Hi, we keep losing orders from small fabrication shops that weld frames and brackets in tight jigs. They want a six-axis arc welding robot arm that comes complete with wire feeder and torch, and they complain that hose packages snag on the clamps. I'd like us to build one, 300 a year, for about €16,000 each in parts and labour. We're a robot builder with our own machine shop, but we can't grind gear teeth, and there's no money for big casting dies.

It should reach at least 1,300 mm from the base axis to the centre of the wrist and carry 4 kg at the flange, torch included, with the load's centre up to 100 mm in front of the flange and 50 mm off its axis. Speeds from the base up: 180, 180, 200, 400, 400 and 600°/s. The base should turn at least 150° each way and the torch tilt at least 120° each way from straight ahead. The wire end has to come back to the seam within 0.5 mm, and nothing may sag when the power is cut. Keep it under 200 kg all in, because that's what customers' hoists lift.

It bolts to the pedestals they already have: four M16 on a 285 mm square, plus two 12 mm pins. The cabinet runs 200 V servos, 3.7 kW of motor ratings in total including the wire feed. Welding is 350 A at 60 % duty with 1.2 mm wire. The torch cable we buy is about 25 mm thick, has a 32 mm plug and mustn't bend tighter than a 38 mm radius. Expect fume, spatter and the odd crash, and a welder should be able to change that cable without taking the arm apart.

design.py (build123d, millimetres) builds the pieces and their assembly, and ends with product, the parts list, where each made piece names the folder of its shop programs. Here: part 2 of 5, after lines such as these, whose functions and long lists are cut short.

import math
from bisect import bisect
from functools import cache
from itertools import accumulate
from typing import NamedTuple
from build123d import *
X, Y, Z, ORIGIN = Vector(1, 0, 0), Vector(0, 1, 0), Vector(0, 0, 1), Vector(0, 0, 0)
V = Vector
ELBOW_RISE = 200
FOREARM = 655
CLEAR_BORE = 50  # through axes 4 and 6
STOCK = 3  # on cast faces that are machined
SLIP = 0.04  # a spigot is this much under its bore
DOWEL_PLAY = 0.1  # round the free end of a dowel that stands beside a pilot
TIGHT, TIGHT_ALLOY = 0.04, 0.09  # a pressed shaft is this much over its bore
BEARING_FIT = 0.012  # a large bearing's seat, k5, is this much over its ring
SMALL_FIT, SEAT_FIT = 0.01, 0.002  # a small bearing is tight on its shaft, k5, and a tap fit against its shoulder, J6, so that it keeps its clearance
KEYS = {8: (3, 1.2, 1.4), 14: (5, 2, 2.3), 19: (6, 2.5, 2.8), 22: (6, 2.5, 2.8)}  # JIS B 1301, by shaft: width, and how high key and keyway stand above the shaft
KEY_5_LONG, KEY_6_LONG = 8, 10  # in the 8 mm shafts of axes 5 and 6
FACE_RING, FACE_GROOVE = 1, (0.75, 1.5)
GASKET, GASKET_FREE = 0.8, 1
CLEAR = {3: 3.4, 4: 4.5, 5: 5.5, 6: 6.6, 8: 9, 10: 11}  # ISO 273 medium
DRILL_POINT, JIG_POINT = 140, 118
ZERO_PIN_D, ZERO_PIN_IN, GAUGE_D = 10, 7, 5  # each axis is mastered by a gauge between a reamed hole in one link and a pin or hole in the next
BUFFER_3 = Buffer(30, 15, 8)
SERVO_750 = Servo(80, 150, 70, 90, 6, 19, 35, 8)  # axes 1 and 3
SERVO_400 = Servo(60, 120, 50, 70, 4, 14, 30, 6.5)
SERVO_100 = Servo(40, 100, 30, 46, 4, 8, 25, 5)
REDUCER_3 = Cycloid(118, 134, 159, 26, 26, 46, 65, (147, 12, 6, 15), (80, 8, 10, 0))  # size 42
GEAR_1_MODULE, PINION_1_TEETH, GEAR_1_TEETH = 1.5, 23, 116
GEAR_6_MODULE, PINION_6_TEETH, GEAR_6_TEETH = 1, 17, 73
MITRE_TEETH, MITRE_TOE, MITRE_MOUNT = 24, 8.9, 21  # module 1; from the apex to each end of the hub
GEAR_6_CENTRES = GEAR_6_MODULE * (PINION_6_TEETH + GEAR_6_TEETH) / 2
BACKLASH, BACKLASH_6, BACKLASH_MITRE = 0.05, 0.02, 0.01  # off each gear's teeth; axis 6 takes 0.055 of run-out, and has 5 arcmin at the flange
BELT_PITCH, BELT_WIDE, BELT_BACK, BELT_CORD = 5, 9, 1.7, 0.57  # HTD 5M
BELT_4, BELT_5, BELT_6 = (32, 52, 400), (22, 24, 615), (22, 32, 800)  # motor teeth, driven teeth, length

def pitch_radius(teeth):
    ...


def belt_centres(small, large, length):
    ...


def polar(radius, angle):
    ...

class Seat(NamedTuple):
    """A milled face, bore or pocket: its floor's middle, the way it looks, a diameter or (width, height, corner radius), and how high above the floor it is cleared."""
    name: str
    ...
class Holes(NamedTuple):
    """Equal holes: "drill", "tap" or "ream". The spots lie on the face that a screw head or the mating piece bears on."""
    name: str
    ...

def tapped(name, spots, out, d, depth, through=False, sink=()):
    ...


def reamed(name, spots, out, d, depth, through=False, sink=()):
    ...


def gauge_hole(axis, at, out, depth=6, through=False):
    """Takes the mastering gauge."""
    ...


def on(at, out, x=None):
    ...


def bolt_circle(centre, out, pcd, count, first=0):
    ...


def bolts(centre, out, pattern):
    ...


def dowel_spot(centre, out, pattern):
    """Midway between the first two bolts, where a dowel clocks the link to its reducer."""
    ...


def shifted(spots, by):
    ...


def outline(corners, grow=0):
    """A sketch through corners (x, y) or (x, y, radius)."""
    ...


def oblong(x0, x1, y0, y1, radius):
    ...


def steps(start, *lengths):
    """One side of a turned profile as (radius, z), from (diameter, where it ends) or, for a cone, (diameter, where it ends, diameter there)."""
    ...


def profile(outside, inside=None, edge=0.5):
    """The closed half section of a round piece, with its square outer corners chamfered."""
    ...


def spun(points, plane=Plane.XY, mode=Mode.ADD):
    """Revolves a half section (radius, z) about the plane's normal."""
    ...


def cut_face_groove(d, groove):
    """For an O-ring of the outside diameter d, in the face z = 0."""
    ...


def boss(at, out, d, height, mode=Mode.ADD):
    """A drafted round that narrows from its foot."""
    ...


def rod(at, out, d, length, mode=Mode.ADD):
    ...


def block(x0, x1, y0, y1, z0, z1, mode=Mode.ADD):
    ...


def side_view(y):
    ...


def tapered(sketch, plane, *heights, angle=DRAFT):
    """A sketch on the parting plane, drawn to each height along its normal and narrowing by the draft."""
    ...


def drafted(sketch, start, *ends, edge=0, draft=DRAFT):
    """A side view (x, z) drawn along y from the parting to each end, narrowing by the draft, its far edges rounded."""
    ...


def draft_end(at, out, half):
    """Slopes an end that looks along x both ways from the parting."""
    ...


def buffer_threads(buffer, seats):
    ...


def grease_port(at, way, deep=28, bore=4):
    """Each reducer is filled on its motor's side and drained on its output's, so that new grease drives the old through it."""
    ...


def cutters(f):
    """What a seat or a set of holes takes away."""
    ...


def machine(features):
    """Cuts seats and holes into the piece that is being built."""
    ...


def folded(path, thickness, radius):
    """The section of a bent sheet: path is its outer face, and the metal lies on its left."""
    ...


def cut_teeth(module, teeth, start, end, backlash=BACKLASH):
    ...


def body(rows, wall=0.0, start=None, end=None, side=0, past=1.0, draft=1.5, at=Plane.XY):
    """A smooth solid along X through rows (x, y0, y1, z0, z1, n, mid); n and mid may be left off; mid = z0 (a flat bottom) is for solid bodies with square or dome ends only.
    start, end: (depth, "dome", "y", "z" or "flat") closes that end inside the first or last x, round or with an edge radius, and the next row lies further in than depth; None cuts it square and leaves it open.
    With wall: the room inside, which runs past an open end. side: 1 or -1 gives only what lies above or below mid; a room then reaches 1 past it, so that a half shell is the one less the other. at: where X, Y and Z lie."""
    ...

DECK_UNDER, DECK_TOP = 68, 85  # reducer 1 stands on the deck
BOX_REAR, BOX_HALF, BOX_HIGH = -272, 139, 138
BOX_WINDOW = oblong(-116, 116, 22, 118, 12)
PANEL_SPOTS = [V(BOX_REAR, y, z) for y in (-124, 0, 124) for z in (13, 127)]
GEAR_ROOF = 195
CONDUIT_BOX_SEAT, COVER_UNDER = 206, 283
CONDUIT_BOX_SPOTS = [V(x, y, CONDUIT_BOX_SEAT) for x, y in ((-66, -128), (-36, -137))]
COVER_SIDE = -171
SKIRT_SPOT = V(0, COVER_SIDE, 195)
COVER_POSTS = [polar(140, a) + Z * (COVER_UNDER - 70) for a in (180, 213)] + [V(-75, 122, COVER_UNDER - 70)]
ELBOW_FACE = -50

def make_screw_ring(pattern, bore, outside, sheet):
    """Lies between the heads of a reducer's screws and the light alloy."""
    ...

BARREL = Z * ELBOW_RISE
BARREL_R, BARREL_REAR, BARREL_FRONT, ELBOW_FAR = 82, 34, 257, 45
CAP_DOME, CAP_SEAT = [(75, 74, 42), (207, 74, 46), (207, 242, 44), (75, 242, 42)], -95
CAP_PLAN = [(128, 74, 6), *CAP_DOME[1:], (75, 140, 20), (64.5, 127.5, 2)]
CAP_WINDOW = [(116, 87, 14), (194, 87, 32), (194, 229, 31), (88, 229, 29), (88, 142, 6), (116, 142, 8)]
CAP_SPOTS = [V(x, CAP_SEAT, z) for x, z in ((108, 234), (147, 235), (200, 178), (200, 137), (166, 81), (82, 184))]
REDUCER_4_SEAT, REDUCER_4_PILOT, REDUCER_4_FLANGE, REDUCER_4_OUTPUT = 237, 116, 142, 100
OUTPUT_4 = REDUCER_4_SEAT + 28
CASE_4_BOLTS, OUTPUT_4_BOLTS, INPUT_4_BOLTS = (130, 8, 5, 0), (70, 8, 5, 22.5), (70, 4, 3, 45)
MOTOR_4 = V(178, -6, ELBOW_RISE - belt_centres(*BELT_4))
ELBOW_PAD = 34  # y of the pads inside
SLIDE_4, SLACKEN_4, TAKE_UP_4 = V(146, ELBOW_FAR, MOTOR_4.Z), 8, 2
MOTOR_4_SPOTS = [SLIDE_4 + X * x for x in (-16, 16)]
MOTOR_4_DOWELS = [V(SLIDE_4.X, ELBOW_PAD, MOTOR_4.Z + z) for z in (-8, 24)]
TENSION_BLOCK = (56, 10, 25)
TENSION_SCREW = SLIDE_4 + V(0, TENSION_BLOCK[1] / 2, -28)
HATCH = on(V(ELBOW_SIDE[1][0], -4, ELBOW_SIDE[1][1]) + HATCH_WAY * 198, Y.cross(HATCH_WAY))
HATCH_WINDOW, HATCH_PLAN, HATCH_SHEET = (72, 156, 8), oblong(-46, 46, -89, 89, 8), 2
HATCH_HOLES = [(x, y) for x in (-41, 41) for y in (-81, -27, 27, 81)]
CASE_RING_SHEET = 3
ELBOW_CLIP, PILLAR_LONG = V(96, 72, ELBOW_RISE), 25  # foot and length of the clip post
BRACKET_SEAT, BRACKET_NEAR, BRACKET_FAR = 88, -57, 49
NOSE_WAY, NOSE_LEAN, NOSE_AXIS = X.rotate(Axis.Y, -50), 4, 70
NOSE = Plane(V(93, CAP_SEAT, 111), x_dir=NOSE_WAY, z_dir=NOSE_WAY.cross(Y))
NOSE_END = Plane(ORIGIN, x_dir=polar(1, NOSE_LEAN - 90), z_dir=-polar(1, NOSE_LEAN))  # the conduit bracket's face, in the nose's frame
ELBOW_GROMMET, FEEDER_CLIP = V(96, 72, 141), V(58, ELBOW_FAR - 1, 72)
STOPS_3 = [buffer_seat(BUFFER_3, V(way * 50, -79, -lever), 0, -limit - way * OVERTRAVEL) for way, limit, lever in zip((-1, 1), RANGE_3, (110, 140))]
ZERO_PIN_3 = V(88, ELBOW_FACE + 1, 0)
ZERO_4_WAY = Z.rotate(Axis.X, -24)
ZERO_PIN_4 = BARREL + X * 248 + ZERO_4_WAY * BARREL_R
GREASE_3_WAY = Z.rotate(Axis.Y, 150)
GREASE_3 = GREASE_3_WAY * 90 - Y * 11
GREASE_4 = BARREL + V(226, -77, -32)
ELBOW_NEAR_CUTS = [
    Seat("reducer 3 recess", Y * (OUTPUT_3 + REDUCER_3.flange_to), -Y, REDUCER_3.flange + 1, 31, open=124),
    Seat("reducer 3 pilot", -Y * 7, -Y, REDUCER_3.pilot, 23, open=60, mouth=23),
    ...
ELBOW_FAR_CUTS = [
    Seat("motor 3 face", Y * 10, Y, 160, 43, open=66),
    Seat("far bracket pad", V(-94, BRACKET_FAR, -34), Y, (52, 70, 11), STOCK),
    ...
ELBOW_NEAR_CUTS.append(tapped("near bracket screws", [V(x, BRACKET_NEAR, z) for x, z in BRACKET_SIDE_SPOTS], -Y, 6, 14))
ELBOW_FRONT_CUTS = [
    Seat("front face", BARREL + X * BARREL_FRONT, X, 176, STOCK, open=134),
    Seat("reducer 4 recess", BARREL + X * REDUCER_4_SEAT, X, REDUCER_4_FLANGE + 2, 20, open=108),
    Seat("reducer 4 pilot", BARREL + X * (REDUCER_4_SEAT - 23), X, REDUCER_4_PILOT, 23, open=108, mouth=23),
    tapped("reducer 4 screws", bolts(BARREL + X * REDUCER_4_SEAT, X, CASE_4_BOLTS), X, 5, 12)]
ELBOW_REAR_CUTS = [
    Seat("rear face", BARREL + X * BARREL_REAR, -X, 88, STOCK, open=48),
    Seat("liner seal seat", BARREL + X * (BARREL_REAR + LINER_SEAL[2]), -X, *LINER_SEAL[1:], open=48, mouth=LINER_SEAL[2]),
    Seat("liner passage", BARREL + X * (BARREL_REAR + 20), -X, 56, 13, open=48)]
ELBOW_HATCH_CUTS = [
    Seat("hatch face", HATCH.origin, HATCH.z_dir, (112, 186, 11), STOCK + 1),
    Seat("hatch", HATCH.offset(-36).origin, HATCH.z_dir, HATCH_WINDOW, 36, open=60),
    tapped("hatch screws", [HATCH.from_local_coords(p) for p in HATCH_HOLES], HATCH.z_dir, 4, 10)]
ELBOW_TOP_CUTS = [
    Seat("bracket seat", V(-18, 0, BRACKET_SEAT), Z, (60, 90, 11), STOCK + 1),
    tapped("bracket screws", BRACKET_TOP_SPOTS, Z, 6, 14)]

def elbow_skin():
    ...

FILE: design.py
@cache
def elbow_room():
    """Room for drive 4 and the cables."""
    with BuildPart() as room:
        extrude(side_view(ELBOW_FAR - 7) * outline([(52, -62), (214, 89, 10), (214, 200), (52, 200)]), ELBOW_FAR - ELBOW_FACE - 14)
        rod(-Y * 60, Y, 176, 120, Mode.SUBTRACT)
        spun([(0, 28), (25, 28), (25, 51), (45, 51, 10), (BARREL_R - 7, 64, 40), (BARREL_R - 7, 215, 4), (55, 215), (55, REDUCER_4_SEAT + STOCK), (69, REDUCER_4_SEAT + STOCK), (69, BARREL_FRONT + 5), (0, BARREL_FRONT + 5)], on(BARREL, X))
        extrude(side_view(-20) * outline(CAP_WINDOW), 80)
        add(cutters(Seat("cored hatch", HATCH.offset(-33).origin, HATCH.z_dir, (HATCH_WINDOW[0] - 5, HATCH_WINDOW[1] - 5, 6), 38)))
        extrude(side_view(50) * outline(oblong(119, 177, 93, 138, 8)), 50 - ELBOW_PAD + STOCK, mode=Mode.SUBTRACT)
        boss(ELBOW_CLIP + Y * 8, -Y, 20, 8, Mode.SUBTRACT)
        rod(ZERO_PIN_3, Y, 22, 15, Mode.SUBTRACT)
        rod(ELBOW_GROMMET + Y * STOCK, -Y, 25, 45)
    return room.part


GREASE_4_WAY = V(0, GREASE_4.Y, GREASE_4.Z - ELBOW_RISE).normalized()
OUTLET_4 = BARREL + X * GREASE_4.X - GREASE_4_WAY * BARREL_R  # opposite the nipple; its plug is taken out for greasing, so that no pressure builds behind the seals
ELBOW_JIG = [tapped("grease plug 4", [GREASE_4], GREASE_4_WAY, 10, 27, True), *grease_port(OUTLET_4, -GREASE_4_WAY), *grease_port(GREASE_3, GREASE_3_WAY), *buffer_threads(BUFFER_3, STOPS_3),
             reamed("axis 4 zero pin", [ZERO_PIN_4], ZERO_4_WAY, ZERO_PIN_D, 11, True), Holes("tension screw", [TENSION_SCREW], -Z, CLEAR[4], 11)]


@cache
def make_elbow_housing():
    with BuildPart() as elbow:
        add(elbow_skin())
        add(elbow_room(), mode=Mode.SUBTRACT)
        machine(ELBOW_NEAR_CUTS + ELBOW_FAR_CUTS + ELBOW_FRONT_CUTS + ELBOW_REAR_CUTS + ELBOW_TOP_CUTS + ELBOW_HATCH_CUTS + ELBOW_JIG)
    return elbow.part


def make_case_ring():
    return make_screw_ring(REDUCER_3.case_bolts, 131, 159.6, CASE_RING_SHEET)


def hatch_sketch():
    with BuildSketch() as sketch:
        add(outline(HATCH_PLAN))
        with Locations(HATCH_HOLES):
            Circle(CLEAR[4] / 2, mode=Mode.SUBTRACT)
    return sketch.sketch


@cache
def make_hatch_cover():
    with BuildPart() as cover:
        extrude(hatch_sketch(), HATCH_SHEET)
    return cover.part


@cache
def make_hatch_gasket():
    with BuildPart() as gasket:
        with BuildSketch():
            add(hatch_sketch())
            RectangleRounded(*HATCH_WINDOW, mode=Mode.SUBTRACT)
        extrude(amount=GASKET_FREE)
    return gasket.part


CAP_OUT, CAP_WALL, CAP_SLOPE, CAP_EDGE = -157, 3, 16, 30
NOSE_R, NOSE_BLEND, SLOT_SEAL_THICK = 32, 22, 5


def cap_form(less):
    """A dome, and a nose that dives into it."""
    r, high = NOSE_R - less, NOSE_AXIS + NOSE_R - 2 - less
    with BuildPart() as form:
        dome = add(drafted(outline(CAP_DOME, -less), CAP_SEAT, CAP_OUT + less, edge=CAP_EDGE - less, draft=CAP_SLOPE))
        with BuildPart() as nose:
            extrude(NOSE * outline([(-70, 0), (-70, -high), (34 - less / 2, -high, 48 - less), (118 - 1.4 * less, -16), (118 - 1.4 * less, 0)]), r, both=True)
            draft(nose.faces().filter_by(NOSE), side_view(CAP_SEAT), 1.1)
            fillet([e for e in nose.edges() if abs(NOSE.to_local_coords(e.center()).Z) > r - 3 and e.center().Y < CAP_SEAT - 52], r - 2.5)
        fillet([e for e in new_edges(dome, nose.part, combined=form.part) if e.center().Y < CAP_SEAT - 0.1], NOSE_BLEND + less)
        split(bisect_by=Plane(NOSE.location * NOSE_END.offset(SLOT_SEAL_THICK - less).location), keep=Keep.BOTTOM)
        for p in CAP_SPOTS:
            add(tapered(screw_pocket(p, 4 + 0.7 * less), side_view(CAP_SEAT - CAP_WALL + less), 70, angle=-1), mode=Mode.SUBTRACT)
    return form.part


def screw_pocket(spot, radius):
    """A scallop that opens to the nearest edge of the cap."""
    way = X if spot.X > 190 else -X if spot.X < 90 else Y if spot.Z > 200 else -Y
    middle, side = V(spot.X, spot.Z), Z.cross(way) * radius
    corners = [(middle - way * radius + side, radius - 0.1), (middle - way * radius - side, radius - 0.1), (middle + way * 12 - side, 1), (middle + way * 12 + side, 1)]
    return outline([(p.X, p.Y, r) for p, r in corners])


def fitting_slot(grow=0):
    """In the end of the cap's nose, for the conduit fitting."""
    return outline([(NOSE_AXIS + 24, -24, 23.5), (-1, -26.5), (-1, 26.5), (NOSE_AXIS + 24, 24, 23.5)], grow)


@cache
def make_elbow_cap():
    with BuildPart() as cap:
        add(cap_form(0))
        add(cap_form(CAP_WALL), mode=Mode.SUBTRACT)
        machine([Holes("screws", CAP_SPOTS, Y, CLEAR[4], CAP_WALL)])
        extrude(NOSE.location * NOSE_END.location * fitting_slot(), 2 * SLOT_SEAL_THICK, mode=Mode.SUBTRACT)
    return cap.part


@cache
def make_cap_gasket():
    with BuildPart() as gasket:
        with BuildSketch():
            add(outline(CAP_PLAN))
            add(outline(CAP_WINDOW), mode=Mode.SUBTRACT)
            foot = [NOSE.from_local_coords((x, 0, z)) for x, z, r in oblong(-0.5, 2 * CONDUIT_BRACKET_FOOT, -CONDUIT_BRACKET_HALF - 0.5, CONDUIT_BRACKET_HALF + 0.5, 0)]
            add(outline([(p.X, p.Z, 1) for p in foot]), mode=Mode.SUBTRACT)
            with Locations([(p.X, p.Z) for p in CAP_SPOTS]):
                Circle(CLEAR[4] / 2, mode=Mode.SUBTRACT)
        extrude(amount=GASKET_FREE)
    return gasket.part


@cache
def make_slot_seal():
    """It sticks to the conduit bracket, and the cap's slot wedges on it."""
    with BuildPart() as seal:
        with BuildSketch():
            add(fitting_slot(2))
            split(bisect_by=Plane.YZ.offset(GASKET + 0.1))
            with Locations((NOSE_AXIS, 0)):
                Circle(22.5, mode=Mode.SUBTRACT)
        extrude(amount=SLOT_SEAL_THICK)
    return seal.part


# ================================================================ forearm, about axis 5
FORK_MIDDLE = 3  # the far beam stands out further, for the gears of axis 6
FORK_GAP, FORK_FLOOR, FORK_RIM, MOTOR_PAD, COVER_HIGH, COVER_SEAT = 57, 63, 85, 4, 12, 7  # the first three from the fork's middle
FORK_WAIST, FORK_WEB, FORK_HUB_D = 68, 8, 96  # between root and hubs the beams stand further apart
FORK_SIDE = [(-365, -4, 20), (-170, -4, 220), (49, -63, 47), (49, 38, 47), (-205, 101, 320), (-365, 101, 20)]
COVER_SPOTS = [(-355, 90), (-355, 7), (-259, 94), (-259, 3), (-156, 81), (-156, -1), (-55, 57), (-55, -28), (43, 0)]
FORK_ROOT = OUTPUT_4 - FOREARM
FORK_WINDOW = -198
FORK_NECK = [(FORK_ROOT - 11, -80, 80, -80, 80, 2, 0), (-394, -80, 80, -80, 80, 2, 0), (-387, -80, 80, -80, 80.5, 2, 0), (-377, -80, 81, -80, 87, (2.35, 2), 0), (-366, -80, 83, -80, 97, (3.2, 2), 0), (-350, -80, 83, -79, 101, (4, 2), 0),
             (-300, -76, 81, -78, 80, (3, 2.05), 0), (-220, -73, 79, -76, 70, (2, 2.1), 0)]
FORK_NECK_SIDE = [(-410, -90), (-345, -90), (-298, -30, 80), (-235, 6), (-235, 110), (-410, 110)]
WRIST_MOTOR_RISE = 66
MOTOR_5 = V(-math.sqrt(belt_centres(*BELT_5) ** 2 - WRIST_MOTOR_RISE ** 2), FORK_MIDDLE - FORK_FLOOR - MOTOR_PAD, WRIST_MOTOR_RISE)
MOTOR_6 = V(-math.sqrt(belt_centres(*BELT_6) ** 2 - WRIST_MOTOR_RISE ** 2), FORK_MIDDLE + FORK_FLOOR + MOTOR_PAD, WRIST_MOTOR_RISE)
PLATE_SLOTS = [V(x, 0, -31) for x in (-12, 12)]
REDUCER_5_SEAT, REDUCER_5_PILOT, REDUCER_5_FLANGE, OUTPUT_5, REDUCER_5_OUTPUT = -61, 62, 76, -38, 44
CASE_5_BOLTS, OUTPUT_5_BOLTS, OUTPUT_5_RING = (69, 12, 3, 15), (26, 6, 5, 0), 40
DOWEL_4, DOWEL_5 = dowel_spot(X * FORK_ROOT, X, OUTPUT_4_BOLTS), V(0, OUTPUT_5, 17)
SUPPORT_BEARING, SUPPORT_AT = (55, 72, 9), 60  # 6811
FORK_CLIP, FORK_WIRE_HOLE = V(-262, 8, 39), V(-283, -18, 39.5)


def fork_side_cuts(way, motor):
    rim, out = FORK_MIDDLE + way * FORK_RIM, Y * way
    return [Seat("cover face", V(-158, rim, 26), out, (430, 166, 12), STOCK),
            Seat("motor plate pad", motor - Z * 31, out, (52, 26, 8), STOCK + 1),
            tapped("cover screws", [V(x, rim, z) for x, z in COVER_SPOTS], out, 4, 10),
            tapped("motor plate screws", shifted(PLATE_SLOTS, motor), out, 4, 8)]


FORK_NEAR_CUTS = fork_side_cuts(-1, MOTOR_5) + [
    Seat("reducer 5 face", Y * REDUCER_5_SEAT, -Y, REDUCER_5_FLANGE + 1, 22, open=54),
    Seat("reducer 5 pilot", Y * (REDUCER_5_SEAT + 9), -Y, REDUCER_5_PILOT, 9, open=54, mouth=9),
    tapped("reducer 5 screws", bolts(Y * REDUCER_5_SEAT, Y, CASE_5_BOLTS), -Y, 3, 7, True)]
FORK_FAR_CUTS = fork_side_cuts(1, MOTOR_6) + [
    Seat("bearing face", Y * (SUPPORT_AT + 9), Y, 77, 20, open=54),
    Seat("support bearing seat", Y * (SUPPORT_AT - 1), Y, SUPPORT_BEARING[1], 10, open=54, mouth=10)]
FORK_ROOT_CUTS = [
    Seat("root face", X * (FORK_ROOT - 6), -X, 166, STOCK, open=46),
    Seat("reducer 4 seat", X * FORK_ROOT, -X, REDUCER_4_OUTPUT, 6, open=46, mouth=6),
    Seat("tube collar recess", X * (FORK_ROOT + 2.2), -X, 60, 2.2, open=46),
    Seat("guide tube bore", X * (FORK_ROOT + 15), -X, 54, 13, open=46),
    Holes("reducer 4 screws", bolts(X * FORK_ROOT, X, OUTPUT_4_BOLTS), -X, CLEAR[5], 14),
    reamed("reducer 4 dowel", [DOWEL_4], -X, 5, 6)]
FORK_UNDER_CUTS = [Holes("wire hole", [FORK_WIRE_HOLE], -Z, 25, 6, sink=(32, 5)), tapped("clip screw", [FORK_CLIP], -Z, 5, 7, True)]
FORK_TOP_CUTS = [tapped("accessory holes", [V(-182, FORK_MIDDLE + way * 65, 93) for way in (-1, 1)], Z, 6, 8, sink=(12, 6))]
FORK_JIG = [gauge_hole(4, X * (FORK_ROOT - 1) + ZERO_4_WAY * 80.5, ZERO_4_WAY, 8)._replace(point=JIG_POINT), gauge_hole(5, V(0, 67, -48), -Z, 6)]


@cache
def fork_opening(grow):
    """The window between the beams and the tunnel of the torch cable."""
    near, far = FORK_MIDDLE - FORK_WAIST, FORK_MIDDLE + FORK_WAIST
    with BuildPart() as opening:
        extrude(Plane.XY.offset(-100) * outline([(FORK_WINDOW, near, 54), (80, near), (80, far), (FORK_WINDOW, far, 54)], grow), 225)
        extrude(Plane.YZ.offset(FORK_ROOT + 14) * outline([(near, -70, 66), (far, -70, 66), (far, 39, 42), (near, 39, 42)], grow), 240)
    return opening.part


@cache
def forearm_skin():
    with BuildPart() as skin:
        add(drafted(outline(FORK_SIDE, 2), FORK_MIDDLE, FORK_MIDDLE - FORK_RIM - STOCK, FORK_MIDDLE + FORK_RIM + STOCK))
        with BuildPart():
            add(body(FORK_NECK, draft=0))
            add(drafted(outline(FORK_NECK_SIDE), FORK_MIDDLE, -85, 91), mode=Mode.INTERSECT)
        draft_end(V(FORK_ROOT - 6 - STOCK, FORK_MIDDLE, 0), -X, 90)
        for way, motor in ((-1, MOTOR_5), (1, MOTOR_6)):
            rim, floor, out = FORK_MIDDLE + way * (FORK_RIM + STOCK), FORK_MIDDLE + way * FORK_FLOOR, Y * way
            with BuildPart(mode=Mode.SUBTRACT):
                add(drafted(outline(FORK_SIDE, -5), rim + way, floor, edge=3))
                add(fork_opening(FORK_WEB), mode=Mode.SUBTRACT)
                for x, z in COVER_SPOTS:
                    boss(V(x, floor, z), out, 12, 30, Mode.SUBTRACT)
                boss(V(-182, floor, 88), out, 18, 10, Mode.SUBTRACT)
                boss(Y * (floor + way * 16), -out, 82, 12 if way < 0 else 11)
                boss(V(COVER_SPOTS[-1][0], floor, 0), out, 12, 30, Mode.SUBTRACT)
                add(drafted(outline(oblong(motor.X - 23, motor.X + 23, 25, 50, 6)), floor, floor + way * (STOCK + MOTOR_PAD)), mode=Mode.SUBTRACT)
                add(drafted(outline(oblong(-350, -214, 43, 89, 5)), floor + way * (STOCK + MOTOR_PAD + 1), FORK_MIDDLE, draft=1.1))
                boss(Y * (floor + way * 6), -out, 56, FORK_FLOOR + 6)
    return skin.part


@cache
def forearm_room():
    with BuildPart() as room:
        add(fork_opening(0))
        for way in (-1, 1):
            spun([(0, FORK_GAP), (FORK_HUB_D / 2 - 1, FORK_GAP, 5), (FORK_HUB_D / 2, FORK_WAIST + 1), (0, FORK_WAIST + 1)], on(Y * FORK_MIDDLE, Y * way), Mode.SUBTRACT)
    return room.part


@cache
def make_forearm():
    with BuildPart() as forearm:
        add(forearm_skin())
        add(forearm_room(), mode=Mode.SUBTRACT)
        machine(FORK_NEAR_CUTS + FORK_FAR_CUTS + FORK_ROOT_CUTS + FORK_UNDER_CUTS + FORK_TOP_CUTS + FORK_JIG)
    return forearm.part


def cover_cuts(way):
    """A belt cover lies on y = 0 and rises the given way."""
    return ([Seat("joint face", V(-158, 0, 26), -Y * way, (430, 166, 12), 2)],
            [Holes("cover screws", [V(x, way * COVER_SEAT, z) for x, z in COVER_SPOTS], Y * way, CLEAR[4], COVER_SEAT, sink=(8, 6))])


@cache
def belt_cover_skin(way):
    with BuildPart() as skin:
        add(drafted(outline(FORK_SIDE), -2 * way, way * COVER_HIGH, edge=9))
        with BuildPart(mode=Mode.SUBTRACT):
            add(drafted(outline(FORK_SIDE, -6), -3 * way, way * (COVER_HIGH - 4), edge=2))
            for x, z in COVER_SPOTS:
                boss(V(x, way * COVER_HIGH, z), -Y * way, 13, 14, Mode.SUBTRACT)
    return skin.part


@cache
def make_near_belt_cover():
    with BuildPart() as cover:
        add(belt_cover_skin(-1))
        machine(sum(cover_cuts(-1), []))
    return cover.part


@cache
def make_far_belt_cover():
    with BuildPart() as cover:
        mirror(make_near_belt_cover(), Plane.XZ)
    return cover.part


@cache
def make_cover_gasket():
    with BuildPart() as gasket:
        with BuildSketch():
            add(outline(FORK_SIDE))
            with BuildSketch(mode=Mode.SUBTRACT):
                add(outline(FORK_SIDE, -6))
                with Locations(COVER_SPOTS):
                    Circle(5.5, mode=Mode.SUBTRACT)
            with Locations(COVER_SPOTS):
                Circle(CLEAR[4] / 2, mode=Mode.SUBTRACT)
        extrude(amount=GASKET_FREE)
    return gasket.part


# ================================================================ wrist body, about axis 5
WRIST_R, WRIST_REAR, WRIST_FRONT = 53, 42, 80
WRIST_FACE = WRIST_FRONT - GASKET  # the nose cap seats on the bearing's ring and squeezes its gasket beside it
WRIST_FLARE = [(0, 31), (24, 31), (32, 40, 4), (21, 51), (0, 51)]  # the torch cable bends over it
EAR_GAP, EAR_FAR, TRUNNION_PILOT, POCKET_FLOOR = 27, 58, 36, 31.5
ROLLER_BEARING = (70, 86, 8)  # slim crossed rollers
SMALL_BEARING, MITRE_BEARING, NEEDLE_BEARING = (8, 19, 6), (8, 22, 7), (6, 10, 6)  # 698, 608 and HK 0606
SMALL_SHAFT, SMALL_SEAT = SMALL_BEARING[0] + SMALL_FIT, SMALL_BEARING[1] - SEAT_FIT
NEEDLE_SEAT, NEEDLE_LIMITS = NEEDLE_BEARING[1] - 0.02, (-0.005, 0.004)  # 10 R6, as a drawn cup needs in light alloy
PINION_6 = Y * GEAR_6_CENTRES
# The pinion runs in an eccentric sleeve. Two set screws on its flat turn it until the mesh has no play to spare, and lock it there
SLEEVE_D, SLEEVE_FROM, SLEEVE_TO, SLEEVE_OFFSET, SLEEVE_FLAT = 22, 24, 58, 0.2, 9
SLEEVE_MIDDLE = (SLEEVE_FROM + SLEEVE_TO) / 2
SLEEVE_SPOTS = [PINION_6 + V(SLEEVE_MIDDLE, y, -22) for y in (-3.2, 3.2)]
TRUNNION_SPOTS = bolt_circle(Y * EAR_FAR, Y, 44, 6)[1:]
INNER_SEAL_AT = 53
NOSE_SPOTS = bolt_circle(X * WRIST_FACE, X, 96, 6, 30)
NOSE_DOWELS, NOSE_LUG_D = bolt_circle(X * WRIST_FACE, X, 110, 2, 45), 12  # centre the cap's seal
WRIST_ROWS = [(-37, -43.5, 60.5, -37, 37, 8, 0), (3, -43.5, 60.5, -37, 37, 8, 0), (22, -45, 60.5, -40, 40, 4.8, 0), (42, -51, 60.5, -49, 49, 2.6, 0),
              (57, -WRIST_R, 60.5, -WRIST_R, WRIST_R, 2.15, 0), (90, -WRIST_R, 60.5, -WRIST_R, WRIST_R, 2.12, 0)]
WRIST_LIP = oblong(-25, -12, EAR_GAP + 2, EAR_FAR - 2, 5)
WRIST_FRONT_CUTS = [
    Seat("front face", X * WRIST_FACE, X, 142, STOCK, open=40),
    Seat("roller bearing seat", X * (WRIST_FRONT - 8), X, ROLLER_BEARING[1], 8 - GASKET, open=40, mouth=8 - GASKET),
    Seat("gear chamber", X * 58, X, 80, 14, open=40),
    Seat("seal seat", X * INNER_SEAL_AT, X, 63, 5, open=40, mouth=5),
    Seat("gear relief", X * (INNER_SEAL_AT - 2), X, 56, 2, open=40),
    Seat("cable bore", X * (WRIST_REAR - 2), X, CLEAR_BORE - 1, 11, open=40),  # its lip keeps the torch cable off the edge of the ring gear
    Seat("pinion sleeve bore", PINION_6 + V(SLEEVE_FROM, 0, -SLEEVE_OFFSET), X, SLEEVE_D, WRIST_FACE - SLEEVE_FROM, mouth=WRIST_FACE - SLEEVE_FROM, lead=0.3),
    Holes("pinion shaft passage", [PINION_6 + X * SLEEVE_FROM], X, 16, 5),
    reamed("nose cap dowels", NOSE_DOWELS, X, 3, 5),
    tapped("nose cap screws", NOSE_SPOTS, X, 3, 7.5)]
WRIST_FAR_CUTS = [
    Seat("far ear face", V(20, EAR_FAR, 0), Y, (140, 96, 11), STOCK),
    Seat("trunnion pilot", Y * (EAR_FAR - 3), Y, TRUNNION_PILOT, 3, mouth=3),
    Seat("mitre gear pocket", V(3.5, POCKET_FLOOR, 0), Y, (36, 29, 7.5), EAR_FAR - POCKET_FLOOR),
    Seat("needle bearing seat", Y * (POCKET_FLOOR - NEEDLE_BEARING[2]), Y, NEEDLE_SEAT, NEEDLE_BEARING[2], mouth=NEEDLE_BEARING[2], lead=0.3, limits=NEEDLE_LIMITS),
    tapped("trunnion screws", TRUNNION_SPOTS, Y, 4, 13)]
WRIST_NEAR_CUTS = [
    Seat("near ear face", Y * (OUTPUT_5 - 3), -Y, 76, 12),
    Seat("reducer 5 seat", Y * OUTPUT_5, -Y, REDUCER_5_OUTPUT, 3, mouth=3),
    reamed("reducer 5 dowel", [DOWEL_5], -Y, 3, 5),
    Holes("reducer 5 drain", [Y * OUTPUT_5], -Y, 6, 6.8, through=False),
    tapped("reducer 5 screws", bolts(Y * OUTPUT_5, Y, OUTPUT_5_BOLTS), -Y, 5, 12, True)]
WRIST_TOP_CUTS = [tapped("grease screws", [V(62, y, 47) for y in (-20, 25)], Z, 5, 19, True, (10, 5))]
WRIST_PORTS = [(V(-36.5, 37, 0), -X, 24), (V(-7, 37, -36), -Z, 24), (V(0, -33, -34), -Z, 33)]  # grease into and out of the mitre pocket, and out of reducer 5
WRIST_GREASE_WAYS = [f for at, way, deep in WRIST_PORTS for f in (tapped("grease plug", [at + way], way, 5, 8), Holes("grease way", [at - way * 8], way, 3, deep - 8, through=False))]
WRIST_UNDER_CUTS = [
    Seat("sleeve screw pocket", sum(SLEEVE_SPOTS, ORIGIN) / 2, -Z, 15, 24),
    Seat("grease plug face", WRIST_PORTS[2][0], -Z, 9, 4),
    tapped("sleeve screws", SLEEVE_SPOTS, -Z, 4, 13, True),
    gauge_hole(5, V(4, 46, -37.2), -Z),
    gauge_hole(6, V(64, 0, -WRIST_R), -Z)]


@cache
def wrist_skin():
    front, far = WRIST_FACE + STOCK, EAR_FAR + STOCK
    with BuildPart() as skin:
        add(body(WRIST_ROWS, start=(37, "y"), draft=2))
        plan = [(-40, -60), (front, -60), (front, far + 4), (-40, far + 4), (-40, EAR_GAP), (-20, EAR_GAP, 10), (-10, EAR_GAP - 5, 10), (10, EAR_GAP - 5, 10), (20, EAR_GAP, 10),
                (WRIST_REAR - 1, EAR_GAP, 14), (WRIST_REAR - 1, -EAR_GAP, 14), (-40, -EAR_GAP)]
        for p in NOSE_DOWELS:
            with BuildPart() as lug:
                add(tapered(outline(oblong(62, 95, p.Y - NOSE_LUG_D / 2 - 1, p.Y + NOSE_LUG_D / 2 + 1, 6.9)), Plane.XY, p.Z + math.copysign(NOSE_LUG_D / 2, p.Z)))
                fillet([e for e in lug.edges() if abs(e.center().Z) > abs(p.Z)], 5)
        with BuildPart() as lip:
            add(tapered(outline(WRIST_LIP), Plane.XY, 40))
            fillet(lip.edges().group_by(Axis.Z)[-1], 3)
        add(tapered(outline(plan), Plane.XY, 60, -60), mode=Mode.INTERSECT)
    return skin.part


@cache
def make_wrist_body():
    with BuildPart() as wrist:
        add(wrist_skin())
        spun(WRIST_FLARE, on(ORIGIN, X), Mode.SUBTRACT)
        machine(WRIST_FRONT_CUTS + WRIST_FAR_CUTS + WRIST_NEAR_CUTS + WRIST_TOP_CUTS + WRIST_UNDER_CUTS + WRIST_GREASE_WAYS)
    return wrist.part


# ================================================================ conduit box and turret cover
CONDUIT_BOX_SIDE = [(-88, CONDUIT_BOX_SEAT - STOCK), (-5, CONDUIT_BOX_SEAT - STOCK), (-5, 286, 20), (-88, 286, 4)]
CONDUIT_BOX_BACK = -104
TURRET_CONDUIT = V(-8, -142, 243)
COVER_SIDE_SPOTS = [V(x, COVER_SIDE, z) for x, z in ((-82, 277), (-30, 280), (-82, 211), (-50, 211))]
CONDUIT_BOX_CUTS = [
    [Seat("cover face", V(-47, COVER_SIDE, 244), -Y, (100, 100, 11), STOCK), Seat("lock nut face", V(-22, -114, TURRET_CONDUIT.Z), -Y, (16, 58, 5.5), 57), tapped("cover screws", COVER_SIDE_SPOTS, -Y, 4, 10)],
    [Seat("foot", V(-47, -138, CONDUIT_BOX_SEAT), -Z, (100, 86, 11), STOCK), tapped("turret screws", CONDUIT_BOX_SPOTS, -Z, 6, 11, True)],
    [Seat("fitting face", V(TURRET_CONDUIT.X, -138, 244), X, (86, 100, 11), STOCK), Seat("fitting hole", TURRET_CONDUIT - X * 9, X, 40.5, 9)]]


@cache
def conduit_box_skin():
    with BuildPart() as skin:
        add(drafted(outline(CONDUIT_BOX_SIDE), COVER_SIDE - STOCK, CONDUIT_BOX_BACK, draft=1.1))
        add(drafted(outline([(-95, 226), (-76, 226, 4), (-76, 215.5, 4), (-16, 215.5, 4), (-16, 274, 8), (-76, 274, 4), (-76, 264, 4), (-95, 264)]), COVER_SIDE - STOCK - 1, CONDUIT_BOX_BACK - 7, draft=1.1), mode=Mode.SUBTRACT)
    return skin.part


@cache
def make_conduit_box():
    with BuildPart() as box:
        add(conduit_box_skin())
        machine(sum(CONDUIT_BOX_CUTS, []))
    return box.part


COVER_SHEET = 3
COVER_TOP = COVER_UNDER + COVER_SHEET
COVER_PLAN = [(-91, -180), (-168, -180), (-168, -160, 10), (-250, 36, 150), (-196, 150, 70), (-58, 150, 10), (-58, 102, 4), (-134, 102, 4), (-134, 10, 4), (-91, 10, 4)]
SADDLE, SADDLE_WAY, RING_CLIP = V(-118, -140, COVER_TOP), V(1, 1, 0).normalized(), V(-100, -48, COVER_TOP)
SADDLE_SPOTS = [SADDLE + SADDLE_WAY * s for s in (-21, 21)]
GAS_UNION = V(-156, COVER_SIDE - COVER_SHEET, 212)


@cache
def make_turret_cover():
    with BuildPart() as cover:
        extrude(Plane.YZ.offset(-260) * folded([(160, COVER_TOP), (COVER_SIDE - COVER_SHEET, COVER_TOP), (COVER_SIDE - COVER_SHEET, 250)], COVER_SHEET, COVER_SHEET), 210)
        extrude(Plane.XY.offset(240) * outline(COVER_PLAN), 60, mode=Mode.INTERSECT)
        extrude(side_view(COVER_SIDE) * outline([(-168, 260), (-178, 222, 20), (-178, 189, 8), (22, 189, 4), (22, COVER_TOP, 48), (-88, COVER_TOP, 2), (-88, 276), (-91, 276), (-91, 260)]), COVER_SHEET)
        machine([Holes("side screws", [*COVER_SIDE_SPOTS, SKIRT_SPOT], Y, CLEAR[4], COVER_SHEET),
                 Holes("gas union", [GAS_UNION], -Y, 14.5, COVER_SHEET),
                 Holes("tie hole", [V(-192, -76, COVER_TOP)], Z, 7, COVER_SHEET),
                 Holes("post screws", [V(p.X, p.Y, COVER_TOP) for p in COVER_POSTS], Z, 6, COVER_SHEET),
                 Holes("clamp screws", [*SADDLE_SPOTS, RING_CLIP], Z, CLEAR[5], COVER_SHEET)])
    return cover.part


# ================================================================ connector panel and board
PANEL_SHEET = 5
PANEL_IN = BOX_REAR - GASKET
PANEL_OUT = PANEL_IN - PANEL_SHEET
PANEL_PLAN = oblong(-131, 131, 5, 135, 6)
SOCKETS = [V(PANEL_OUT, y, 76) for y in (-90, -36)]
SOCKET_SPOTS = [V(0, y, z) for y in (-16, 16) for z in (-41.5, 41.5)]  # size 10 B bulkhead housing
RELEASE_BUTTON, AXIS_SELECTOR, EARTH_STUD = (V(PANEL_OUT, 0, z) for z in (104, 72, 32))
SELECTOR_D, SELECTOR_FLATS = 16, 14.6
BOARD_SIZE, BOARD_THICK, BOARD_STANDOFF = (96, 80), 1.6, 14
BOARD_HOLES = [(x, y) for x in (-43, 43) for y in (-35, 35)]
BOARD = on(V(PANEL_OUT + BOARD_STANDOFF, 63, 70), X)
CELL_PEGS = [(4.4, 26), (21.4, 26)]
HEADERS = {"J1": (-24, 3), "J2": (-23, -22), "J3": (23, -22), "J4": (-28, 20), "J5": (-23, -9.5)}  # middles
BOARD_SPOTS = [BOARD.from_local_coords(p) for p in BOARD_HOLES]
PANEL_THREADS = [tapped("socket screws", [s + p for s in SOCKETS for p in SOCKET_SPOTS], -X, 4, PANEL_SHEET, True),
                 tapped("earth screw", [EARTH_STUD], -X, 5, PANEL_SHEET, True),
                 Holes("standoffs", shifted(BOARD_SPOTS, -X * BOARD_STANDOFF), -X, 4.2, PANEL_SHEET)]


@cache
def connector_panel_blank():
    with BuildPart() as panel:
        extrude(Plane.YZ.offset(PANEL_OUT) * outline(PANEL_PLAN), PANEL_SHEET)
        machine([*(Seat("socket cut-out", s, X, (35, 65, 2), PANEL_SHEET) for s in SOCKETS),
                 Holes("button", [RELEASE_BUTTON], -X, 12.2, PANEL_SHEET),
                 Holes("screws", shifted(PANEL_SPOTS, -X * GASKET), X, CLEAR[5], PANEL_SHEET)])
        with BuildSketch(on(AXIS_SELECTOR, X)):
            Circle(SELECTOR_D / 2 + 0.15)
            Rectangle(SELECTOR_FLATS + 0.3, 20, mode=Mode.INTERSECT)
        extrude(amount=PANEL_SHEET, mode=Mode.SUBTRACT)
    return panel.part


@cache
def make_connector_panel():
    with BuildPart() as panel:
        add(connector_panel_blank())
        machine(PANEL_THREADS)
    return panel.part

@cache
def make_panel_gasket():
    with BuildPart() as gasket:
        with BuildSketch(Plane.YZ.offset(BOX_REAR - (GASKET + GASKET_FREE) / 2)):
            add(outline(PANEL_PLAN))
            add(outline(BOX_WINDOW), mode=Mode.SUBTRACT)
            with Locations([(p.Y, p.Z) for p in PANEL_SPOTS]):
                Circle(CLEAR[5] / 2, mode=Mode.SUBTRACT)
        extrude(amount=GASKET_FREE)
    return gasket.part


@cache
def make_encoder_board():
    with BuildPart() as board:
        with BuildSketch():
            Rectangle(*BOARD_SIZE)
            with Locations(BOARD_HOLES):
                Circle(1.6, mode=Mode.SUBTRACT)
            with Locations(CELL_PEGS):
                Circle(1.5, mode=Mode.SUBTRACT)
        extrude(amount=BOARD_THICK)
    return board.part


# ================================================================ drive 1
GEAR_1_AT, GEAR_1_WIDE, GEAR_1_BORE, GEAR_1_BOLTS = 177, 14, 68, (82, 6, 5, 0)
CABLE_SLEEVE = profile(steps(DECK_UNDER, (58 + TIGHT, DECK_TOP - 3.2), (65, DECK_TOP - 0.2), (58, GEAR_ROOF + 6.5), (58, GEAR_ROOF + 12, 54)), steps(DECK_UNDER, (52, GEAR_ROOF + 12)), 1)  # the cone leads the seal's lip on, DIN 3760
CENTRE_GEAR = profile(steps(0, (GEAR_1_MODULE * (GEAR_1_TEETH + 2), GEAR_1_WIDE)), steps(0, (GEAR_1_BORE, 7), (156, GEAR_1_WIDE)))
CENTRE_GEAR_HOLES = [Holes("screws", bolts(ORIGIN, Z, GEAR_1_BOLTS), -Z, CLEAR[5], 7)]
ROTOR_SHOULDER = 4.5  # from the flange, 1.5 proud of the motor's pilot
PINION_1_LONG, PINION_1_WIDE = 31, 16  # it overhangs the shaft, so that the end washer clamps it to the shoulder
MOTOR_PINION = profile(steps(0, (GEAR_1_MODULE * (PINION_1_TEETH + 2), PINION_1_WIDE), (30, PINION_1_LONG)), steps(0, (SERVO_750.shaft, PINION_1_LONG)))


def cut_keyway(shaft, start, end):
    """In a hub, toward +x."""
    wide, key, high = KEYS[shaft]
    block(0, shaft / 2 + high, -wide / 2, wide / 2, start, end, Mode.SUBTRACT)


@cache
def make_cable_sleeve():
    with BuildPart() as sleeve:
        spun(CABLE_SLEEVE)
    return sleeve.part


@cache
def make_centre_gear():
    with BuildPart() as gear:
        spun(CENTRE_GEAR)
        machine(CENTRE_GEAR_HOLES)
        cut_teeth(GEAR_1_MODULE, GEAR_1_TEETH, -1, GEAR_1_WIDE + 1)
    return gear.part


@cache
def make_motor_pinion():
    with BuildPart() as pinion:
        spun(MOTOR_PINION)
        cut_keyway(SERVO_750.shaft, 0, PINION_1_LONG)
        cut_teeth(GEAR_1_MODULE, PINION_1_TEETH, -1, PINION_1_WIDE + 1)
    return pinion.part


# ================================================================ drive 4
WAVE_4_BORE = 55  # inside the flexible bearing, 60 x 80
HOLLOW_PULLEY_AT, PULLEY_WIDE = 66, 12  # from the reducer's output face
HOLLOW_PULLEY = profile(steps(0, (round(2 * (pitch_radius(BELT_4[1]) - BELT_CORD), 2), 12)), steps(0, (64, 12)))
HOLLOW_PULLEY_HOLES = [Holes("screws", bolts(Z * 12, Z, INPUT_4_BOLTS), Z, CLEAR[3], 12)]
GROOVE_WIDE, GROOVE_DEEP = 3.2, 2.2  # HTD 5M
GUIDE_FROM, GUIDE_TO, LINER_TO = -14, 86, 236
GUIDE_TUBE = profile(steps(GUIDE_FROM, (54 + TIGHT_ALLOY, -2.2), (59, -0.2), (WAVE_4_BORE - 2, GUIDE_TO)), steps(GUIDE_FROM, (CLEAR_BORE, GUIDE_TO)))
# The liner turns with the forearm and reaches to a seal in the elbow's rear wall. The torch cable has its off-centre bore to itself;
# the wrist's wires lie still in a groove under the guide tube, and take the turn in a loose coil round the liner.
LINER_D, LINER_BORE, LINER_OFFSET = CLEAR_BORE + TIGHT, 33, 3.5
WIRE_GROOVE_WIDE, WIRE_GROOVE_FLOOR, WIRE_GROOVE_TO, WIRE_GROOVE_BEND = 12, 14.5, 112, 34
CABLE_LINER = steps(GUIDE_FROM, (LINER_D - 1, GUIDE_FROM + 1, LINER_D), (LINER_D, LINER_TO - 2, LINER_D), (LINER_D, LINER_TO, LINER_D - 1.4))
LINER_WAY = steps(GUIDE_FROM, (LINER_BORE + 1.6, GUIDE_FROM + 5, LINER_BORE), (LINER_BORE, LINER_TO - 5), (LINER_BORE, LINER_TO, LINER_BORE + 1.6))
LINER_MOUTH = steps(154, (26, 175, 42), (42, LINER_TO - 2), (42, LINER_TO, 44))  # on the axis, so that the cable's plug goes straight into the feeder
LINER_PIN = V(0, 26.8, -8)
GUIDE_PIN_HOLE, LINER_PIN_HOLE = reamed("liner pin", [LINER_PIN + Y * 0.5], Y, 3, 3, True), Holes("pin", [LINER_PIN], Y, 3, 6, through=False)
BELT_GUARD_D, BELT_GUARD_SHEET, BELT_GUARD_POST, CASE_4_REAR = 112, 3, 30, 56
BELT_GUARD_SPOTS = [polar(50, -angle) for angle in (0, 90, 180)]
MOTOR_PLATE_SHEET = 4
BRACKET_4_HALF, BRACKET_4_LEG = 33, ELBOW_PAD - MOTOR_4.Y
GUIDE_SLOT_LONG = (MOTOR_4_DOWELS[1] - MOTOR_4_DOWELS[0]).Z + SLACKEN_4 + TAKE_UP_4 + 5
GUIDE_SLOT = Seat("guide slot", sum(MOTOR_4_DOWELS, ORIGIN) / 2 - MOTOR_4 - V(0, MOTOR_PLATE_SHEET + 0.2, (SLACKEN_4 - TAKE_UP_4) / 2), Y, (5.06, GUIDE_SLOT_LONG, 2.5), MOTOR_PLATE_SHEET + 0.2)  # milled after bending: 0.1 degree of skew
MOTOR_BRACKET_THREADS = [tapped("motor screws", bolt_circle(ORIGIN, X, SERVO_400.pcd, 4, 45), -X, 4, MOTOR_PLATE_SHEET, True),
                         tapped("housing screws", [V(p.X - MOTOR_4.X, BRACKET_4_LEG, 0) for p in MOTOR_4_SPOTS], Y, 4, MOTOR_PLATE_SHEET, True)]


def cut_grooves(teeth, start, end):
    with BuildSketch(Plane.XY.offset(start)) as grooves:
        with PolarLocations(pitch_radius(teeth) - BELT_CORD, teeth):
            SlotOverall(2 * GROOVE_DEEP, GROOVE_WIDE)
    extrude(grooves.sketch, end - start, mode=Mode.SUBTRACT)


@cache
def make_hollow_pulley():
    with BuildPart() as pulley:
        spun(HOLLOW_PULLEY)
        machine(HOLLOW_PULLEY_HOLES)
        cut_grooves(BELT_4[1], -1, 13)
    return pulley.part


@cache
def make_guide_tube():
    with BuildPart() as tube:
        spun(GUIDE_TUBE)
        machine([GUIDE_PIN_HOLE])
    return tube.part


@cache
def make_cable_liner():
    """The wires' groove looks along +x."""
    with BuildPart() as liner:
        spun(profile(CABLE_LINER, edge=0))
        spun(profile(LINER_WAY, edge=0), on(-X * LINER_OFFSET, Z), Mode.SUBTRACT)
        spun(profile(LINER_MOUTH, edge=0), mode=Mode.SUBTRACT)
        with BuildSketch(Plane.YZ.offset(WIRE_GROOVE_FLOOR)):
            with BuildLine():
                FilletPolyline((0, GUIDE_FROM - 1), (0, WIRE_GROOVE_TO + WIRE_GROOVE_BEND), (WIRE_GROOVE_BEND + 1, WIRE_GROOVE_TO + WIRE_GROOVE_BEND), radius=WIRE_GROOVE_BEND)
            trace(line_width=WIRE_GROOVE_WIDE)
        extrude(amount=LINER_D / 2, dir=X, mode=Mode.SUBTRACT)
        machine([LINER_PIN_HOLE])
    return liner.part


@cache
def make_belt_guard():
    """Keeps the coil of wires from the pulley; it passes the reducer's pilot bore, and its flat clears the motor."""
    with BuildPart() as guard:
        with BuildSketch():
            Circle(BELT_GUARD_D / 2)
            Circle(CLEAR_BORE / 2 + 3, mode=Mode.SUBTRACT)
            split(bisect_by=Plane.XZ.offset(-50))
            with Locations(BELT_GUARD_SPOTS):
                Circle(CLEAR[5] / 2, mode=Mode.SUBTRACT)
        extrude(amount=BELT_GUARD_SHEET)
    return guard.part


@cache
def motor_bracket_blank():
    with BuildPart() as bracket:
        extrude(folded([(MOTOR_PLATE_SHEET, -SERVO_400.side / 2), (MOTOR_PLATE_SHEET, BRACKET_4_LEG), (-60, BRACKET_4_LEG)], MOTOR_PLATE_SHEET, MOTOR_PLATE_SHEET), BRACKET_4_HALF, both=True)
        rod(ORIGIN, X, SERVO_400.pilot + 0.3, MOTOR_PLATE_SHEET, Mode.SUBTRACT)
    return bracket.part


@cache
def make_motor_bracket():
    with BuildPart() as bracket:
        add(motor_bracket_blank())
        machine([GUIDE_SLOT, *MOTOR_BRACKET_THREADS])
    return bracket.part


TENSION_BLOCK_HOLES = [Holes("clamp screws", shifted(MOTOR_4_SPOTS, Y * TENSION_BLOCK[1] / 2 - SLIDE_4), Y, CLEAR[4], TENSION_BLOCK[1]),
                       tapped("tension screw", [-Z * TENSION_BLOCK[2] / 2], -Z, 4, 18)]


@cache
def make_tension_block():
    with BuildPart() as tension:
        Box(*TENSION_BLOCK)
        machine(TENSION_BLOCK_HOLES)
    return tension.part


# ================================================================ drives 5 and 6
MOTOR_PLATE_THREADS = [tapped("motor screws", bolt_circle(ORIGIN, Z, SERVO_100.pcd, 4, 45), -Z, 4, MOTOR_PLATE_SHEET, True)]
PULLEY_FROM = 80  # from the fork's middle
INPUT_SHAFT_LONG, INPUT_SEAL = 38, (8, 15, 3)
INPUT_KEYS, MITRE_KEYS = (4.8, INPUT_SHAFT_LONG - 4.8), (15.5, 43.8)  # middles
KEY_WIDE, KEY_TOP = KEYS[8][0], 4 + KEYS[8][1]
INPUT_SHAFT = profile(steps(0, (SMALL_SHAFT, INPUT_SHAFT_LONG)), edge=0.4)
INPUT_CAP_AT = -60
INPUT_CAP = profile(steps(0, (26, 2), (56 - SLIP, 6), (REDUCER_5_FLANGE, 10), (28, 16)), steps(0, (SMALL_SEAT, 6), (INPUT_SEAL[1], 10), (SMALL_SEAT, 16)), 0.4)  # the seal sits between the bearings
GREASE_5 = V(24, 0, 10)
INPUT_CAP_HOLES = [Holes("screws", bolts(Z * 10, Z, CASE_5_BOLTS), Z, CLEAR[3], 4), tapped("grease plug", [GREASE_5], Z, 5, 8, True)]
TRUNNION_HIGH, TRUNNION_RING = 23, 51
TRUNNION = profile(steps(-2.5, (TRUNNION_PILOT - SLIP / 2, 0), (SUPPORT_BEARING[0] + BEARING_FIT, 11), (59, 14), (30, TRUNNION_HIGH)), steps(-2.5, (30, 10.5), (MITRE_BEARING[1] - SEAT_FIT, 18), (18, 19), (INPUT_SEAL[1], TRUNNION_HIGH)), 0.4)
TRUNNION_HOLES = [Holes("screws", bolt_circle(Z * 14, Z, 44, 6)[1:], Z, CLEAR[4], 14)]
# Both shafts of the mitre pair run from its apex. The mitre shaft has a bearing on each side of its gear.
FITTED_SPACER_THICK = 3  # lapped at assembly to set the mesh of the mitre pair
MITRE_BEARING_AT, MITRE_SHAFT_END = MITRE_MOUNT + FITTED_SPACER_THICK, 50
NEEDLE_JOURNAL, PINION_TAIL = NEEDLE_BEARING[0] - 0.005, 8 - 0.01  # h5, and g6 where the gear slides on inside its pocket
MITRE_SHAFT = profile(steps(-19, (NEEDLE_JOURNAL, -12), (12, MITRE_TOE), (SMALL_SHAFT, MITRE_SHAFT_END)), edge=0.4)
PINION_SHAFT = profile(steps(9.5, (PINION_TAIL, SLEEVE_FROM), (SMALL_SHAFT, SLEEVE_TO), (11, 59.2), (11, 60, 12.6), (GEAR_6_MODULE * (PINION_6_TEETH + 2), 71)), edge=0.4)
FITTED_SPACER = profile(steps(0, (11, FITTED_SPACER_THICK)), steps(0, (8.2, FITTED_SPACER_THICK)), 0.2)
SPACER_FROM, SPACER_TO = SLEEVE_FROM + SMALL_BEARING[2], SLEEVE_TO - SMALL_BEARING[2]
BEARING_SPACER = profile(steps(SPACER_FROM, (11, SPACER_TO)), steps(SPACER_FROM, (8.2, SPACER_TO)), 0.2)
SLEEVE_GROUND = SLEEVE_D - SLIP / 2
PINION_SLEEVE = profile(steps(SLEEVE_FROM, (SLEEVE_D + 0.5, SLEEVE_TO)), steps(SLEEVE_FROM, (SMALL_SEAT, SPACER_FROM), (14, SPACER_TO), (SMALL_SEAT, SLEEVE_TO)), 0.6)  # as turned
SLEEVE_SLOT = 6
RING_GEAR = profile(steps(51.5, (51.6, 55.5, 55), (55, 59.2), (55, 60, 56.6), (GEAR_6_MODULE * (GEAR_6_TEETH + 2), 72), (ROLLER_BEARING[0] + BEARING_FIT, 77.8)), steps(51.5, (CLEAR_BORE, 77.8)), 0.4)
OUTPUT_6_BOLTS, TOOL_BOLTS, MOUNT_BOLTS = (61, 6, 4, 30), (84, 6, 5, 0), (70, 6, 4, 30)
DOWEL_6 = dowel_spot(ORIGIN, Z, OUTPUT_6_BOLTS)
RING_GEAR_HOLES = [tapped("flange screws", bolts(Z * 77.8, Z, OUTPUT_6_BOLTS), Z, 4, 11), Holes("flange dowel", [DOWEL_6 + Z * 77.8], Z, 3 + DOWEL_PLAY, 6, through=False)]
TOOL_DOWEL = polar(TOOL_BOLTS[0] / 2, 90)
TOOL_FLANGE_D, TOOL_PILOT = 94, 62
TOOL_FLANGE = profile(steps(-22, (ROLLER_BEARING[0] - SLIP, -20), (72.6, -17, 75), (75, -10), (TOOL_FLANGE_D, 0)), steps(-22, (CLEAR_BORE, -3), (TOOL_PILOT, 0)))
TOOL_FLANGE_HOLES = [Holes("gear screws", bolts(-Z * 7, Z, OUTPUT_6_BOLTS), Z, CLEAR[4], 15, sink=(7.5, 7)),
                     tapped("tool screws", bolts(ORIGIN, Z, TOOL_BOLTS), Z, 5, 10, True),
                     Holes("tool dowel", [TOOL_DOWEL], Z, 5, 6, "ream", False)]
TOOL_FLANGE_JIG = [reamed("gear dowel", [DOWEL_6 - Z * 22], -Z, 3, 5), gauge_hole(6, V(0, -TOOL_FLANGE_D / 2, -5), -Y)]
NOSE_CAP_THICK, NOSE_CAP_SEAT = 8, 4.7
NOSE_CAP_BACK = [reamed("dowels", [V(p.Y, p.Z, 0) for p in NOSE_DOWELS], -Z, 3, 4.8)]
NOSE_CAP_CUTS = [Seat("bore", -Z * 0.5, Z, 81, NOSE_CAP_THICK + 0.5), Seat("seal seat", Z * 3, Z, 85, 5, open=80, mouth=5),
                 Holes("screws", [V(p.Y, p.Z, NOSE_CAP_SEAT) for p in NOSE_SPOTS], Z, CLEAR[3], NOSE_CAP_SEAT, sink=(6, NOSE_CAP_THICK - NOSE_CAP_SEAT))]


@cache
def motor_plate_blank():
    with BuildPart() as plate:
        with BuildSketch():
            add(outline(oblong(-22, 22, -41, 21, 3)))
            Circle(SERVO_100.pilot / 2 + 0.15, mode=Mode.SUBTRACT)
            with Locations([(p.X, p.Z) for p in PLATE_SLOTS]):
                SlotOverall(8.5, CLEAR[4], mode=Mode.SUBTRACT)
        extrude(amount=MOTOR_PLATE_SHEET)
    return plate.part


@cache
def make_motor_plate():
    with BuildPart() as plate:
        add(motor_plate_blank())
        machine(MOTOR_PLATE_THREADS)
    return plate.part


def key_sketch(middle, long):
    return on(V(KEY_TOP - KEY_WIDE, 0, middle), X, Z) * outline(oblong(-long / 2, long / 2, -KEY_WIDE / 2, KEY_WIDE / 2, KEY_WIDE / 2 - 0.01))


@cache
def make_input_shaft():
    with BuildPart() as shaft:
        spun(INPUT_SHAFT)
        for middle in INPUT_KEYS:
            extrude(key_sketch(middle, KEY_5_LONG), KEY_WIDE, dir=X, mode=Mode.SUBTRACT)
    return shaft.part


@cache
def make_mitre_shaft():
    with BuildPart() as shaft:
        spun(MITRE_SHAFT)
        for middle in MITRE_KEYS:
            extrude(key_sketch(middle, KEY_6_LONG), KEY_WIDE, dir=X, mode=Mode.SUBTRACT)
    return shaft.part


@cache
def make_fitted_spacer():
    with BuildPart() as spacer:
        spun(FITTED_SPACER)
    return spacer.part


@cache
def make_pinion_sleeve():
    """About its bore; the outside is ground off centre, toward the flat."""
    with BuildPart() as sleeve:
        spun(PINION_SLEEVE)
        rod(V(SLEEVE_OFFSET, 0, SLEEVE_FROM), Z, SLEEVE_GROUND, SLEEVE_TO - SLEEVE_FROM, Mode.INTERSECT)
        block(SLEEVE_FLAT, SLEEVE_D, -SLEEVE_D, SLEEVE_D, SLEEVE_MIDDLE - SLEEVE_SLOT / 2, SLEEVE_MIDDLE + SLEEVE_SLOT / 2, Mode.SUBTRACT)
    return sleeve.part


@cache
def make_input_cap():
    with BuildPart() as cap:
        spun(INPUT_CAP)
        machine(INPUT_CAP_HOLES)
    return cap.part


@cache
def make_trunnion():
    with BuildPart() as trunnion:
        spun(TRUNNION)
        cut_face_groove(TRUNNION_RING + 2 * FACE_RING, FACE_GROOVE)
        machine(TRUNNION_HOLES)
    return trunnion.part


@cache
def make_pinion_shaft():
    with BuildPart() as shaft:
        spun(PINION_SHAFT)
        extrude(key_sketch(MITRE_KEYS[0], KEY_6_LONG), KEY_WIDE, dir=X, mode=Mode.SUBTRACT)
        cut_teeth(GEAR_6_MODULE, PINION_6_TEETH, 59, 72, BACKLASH_6)
    return shaft.part


@cache
def make_bearing_spacer():
    with BuildPart() as spacer:
        spun(BEARING_SPACER)
    return spacer.part


@cache
def make_ring_gear():
    with BuildPart() as gear:
        spun(RING_GEAR)
        machine(RING_GEAR_HOLES)
        cut_teeth(GEAR_6_MODULE, GEAR_6_TEETH, 59, 73, BACKLASH_6)
    return gear.part


@cache
def make_tool_flange():
    with BuildPart() as flange:
        spun(TOOL_FLANGE)
        machine(TOOL_FLANGE_HOLES + TOOL_FLANGE_JIG)
    return flange.part


def nose_cap_sketch():
    with BuildSketch() as sketch:
        with Locations(((EAR_FAR - WRIST_R) / 2, 0)):
            SlotOverall(EAR_FAR + WRIST_R, 2 * WRIST_R)
        with Locations([(p.Y, p.Z) for p in NOSE_DOWELS]):
            Circle(NOSE_LUG_D / 2)
        offset(amount=5.5)
        offset(amount=-5.5)
    return sketch.sketch


@cache
def make_nose_cap():
    with BuildPart() as cap:
        extrude(nose_cap_sketch(), NOSE_CAP_THICK, dir=Z)
        machine(NOSE_CAP_CUTS + NOSE_CAP_BACK)
    return cap.part


@cache
def make_nose_gasket():
    with BuildPart() as gasket:
        with BuildSketch():
            add(nose_cap_sketch())
            Circle(ROLLER_BEARING[1] / 2 + 0.5, mode=Mode.SUBTRACT)
            with Locations([(p.Y, p.Z) for p in NOSE_SPOTS + NOSE_DOWELS]):
                Circle(CLEAR[3] / 2, mode=Mode.SUBTRACT)
        extrude(amount=GASKET_FREE)
    return gasket.part


# ================================================================ wire feeder, about axis 3
BRACKET_SHEET = 3
BRACKET_TOP = BRACKET_SEAT + BRACKET_SHEET
BRACKET_SIDE = [(-275, 70, 6), (-165, -46, 14), (-128, -46, 10), (-98, -62, 8), (-72, -62, 8), (-72, 20, 40), (-40, 68, 10), (22, 68, 3)]
BRACKET_WINDOWS = [[(-232, 62, 2), (-173, 63, 2), (-177, 9, 2)], [(-131, 43, 2), (-94, 44, 2), (-127, -26, 2)], [(-86, 70, 2), (-52, 70, 2), (-77, 38, 2)]]
FEEDER_REAR, FEEDER_FRONT, FEEDER_FLOOR = -275, -42, BRACKET_TOP + 16
WALL_SHEET, WALL_BACK, WALL_TOP, HOOD_SHEET = 4, 40, 272, 2
FEED_MIDDLE = V(-137, 0, ELBOW_RISE)
ROLL_D, ROLL_APART = 40, 27
FEED_PINION = FEED_MIDDLE - Z * 47
FEED_SOCKET = FEED_PINION + V(0, 100, -26)
POWER_BLOCK, BUS_Y, BUS_WIDE, BUS_THICK = FEED_MIDDLE + X * 68, 80, 25, 4  # the drive's brass block reaches through the wall into the hood
WELD_PLUG, GAS_VALVE = V(-240, BUS_Y, BRACKET_TOP), POWER_BLOCK + Y * 100
BUS_SPOTS = [WELD_PLUG + Z * 30, POWER_BLOCK + V(0, BUS_Y, 10)]
INSULATOR_SPOTS = [V(x, y, BRACKET_TOP) for x in (-250, -140) for y in (0, 30)]
WALL_SPOTS = [V(x, 12, FEEDER_FLOOR) for x in (-272, -54)]
HOOD_FOOT_SPOTS = [V(x, 150, FEEDER_FLOOR) for x in (-240, -77)]
LEAD_CLIP = V(-62, 76, BRACKET_TOP)
HOOD_LIP_SPOTS = [V(x, WALL_BACK, 264) for x in (-184, -122)]
DRIVE_SPOTS = [V(FEED_MIDDLE.X + x, WALL_BACK, z) for x in (-55, 55) for z in (138, 235)]
HOOD_SECTION = [(136, FEEDER_FLOOR), (136, 227), (83, 286), (WALL_BACK, 286)]
INSULATOR_PLAN = oblong(-297, FEEDER_FRONT, -14, 160, 4)
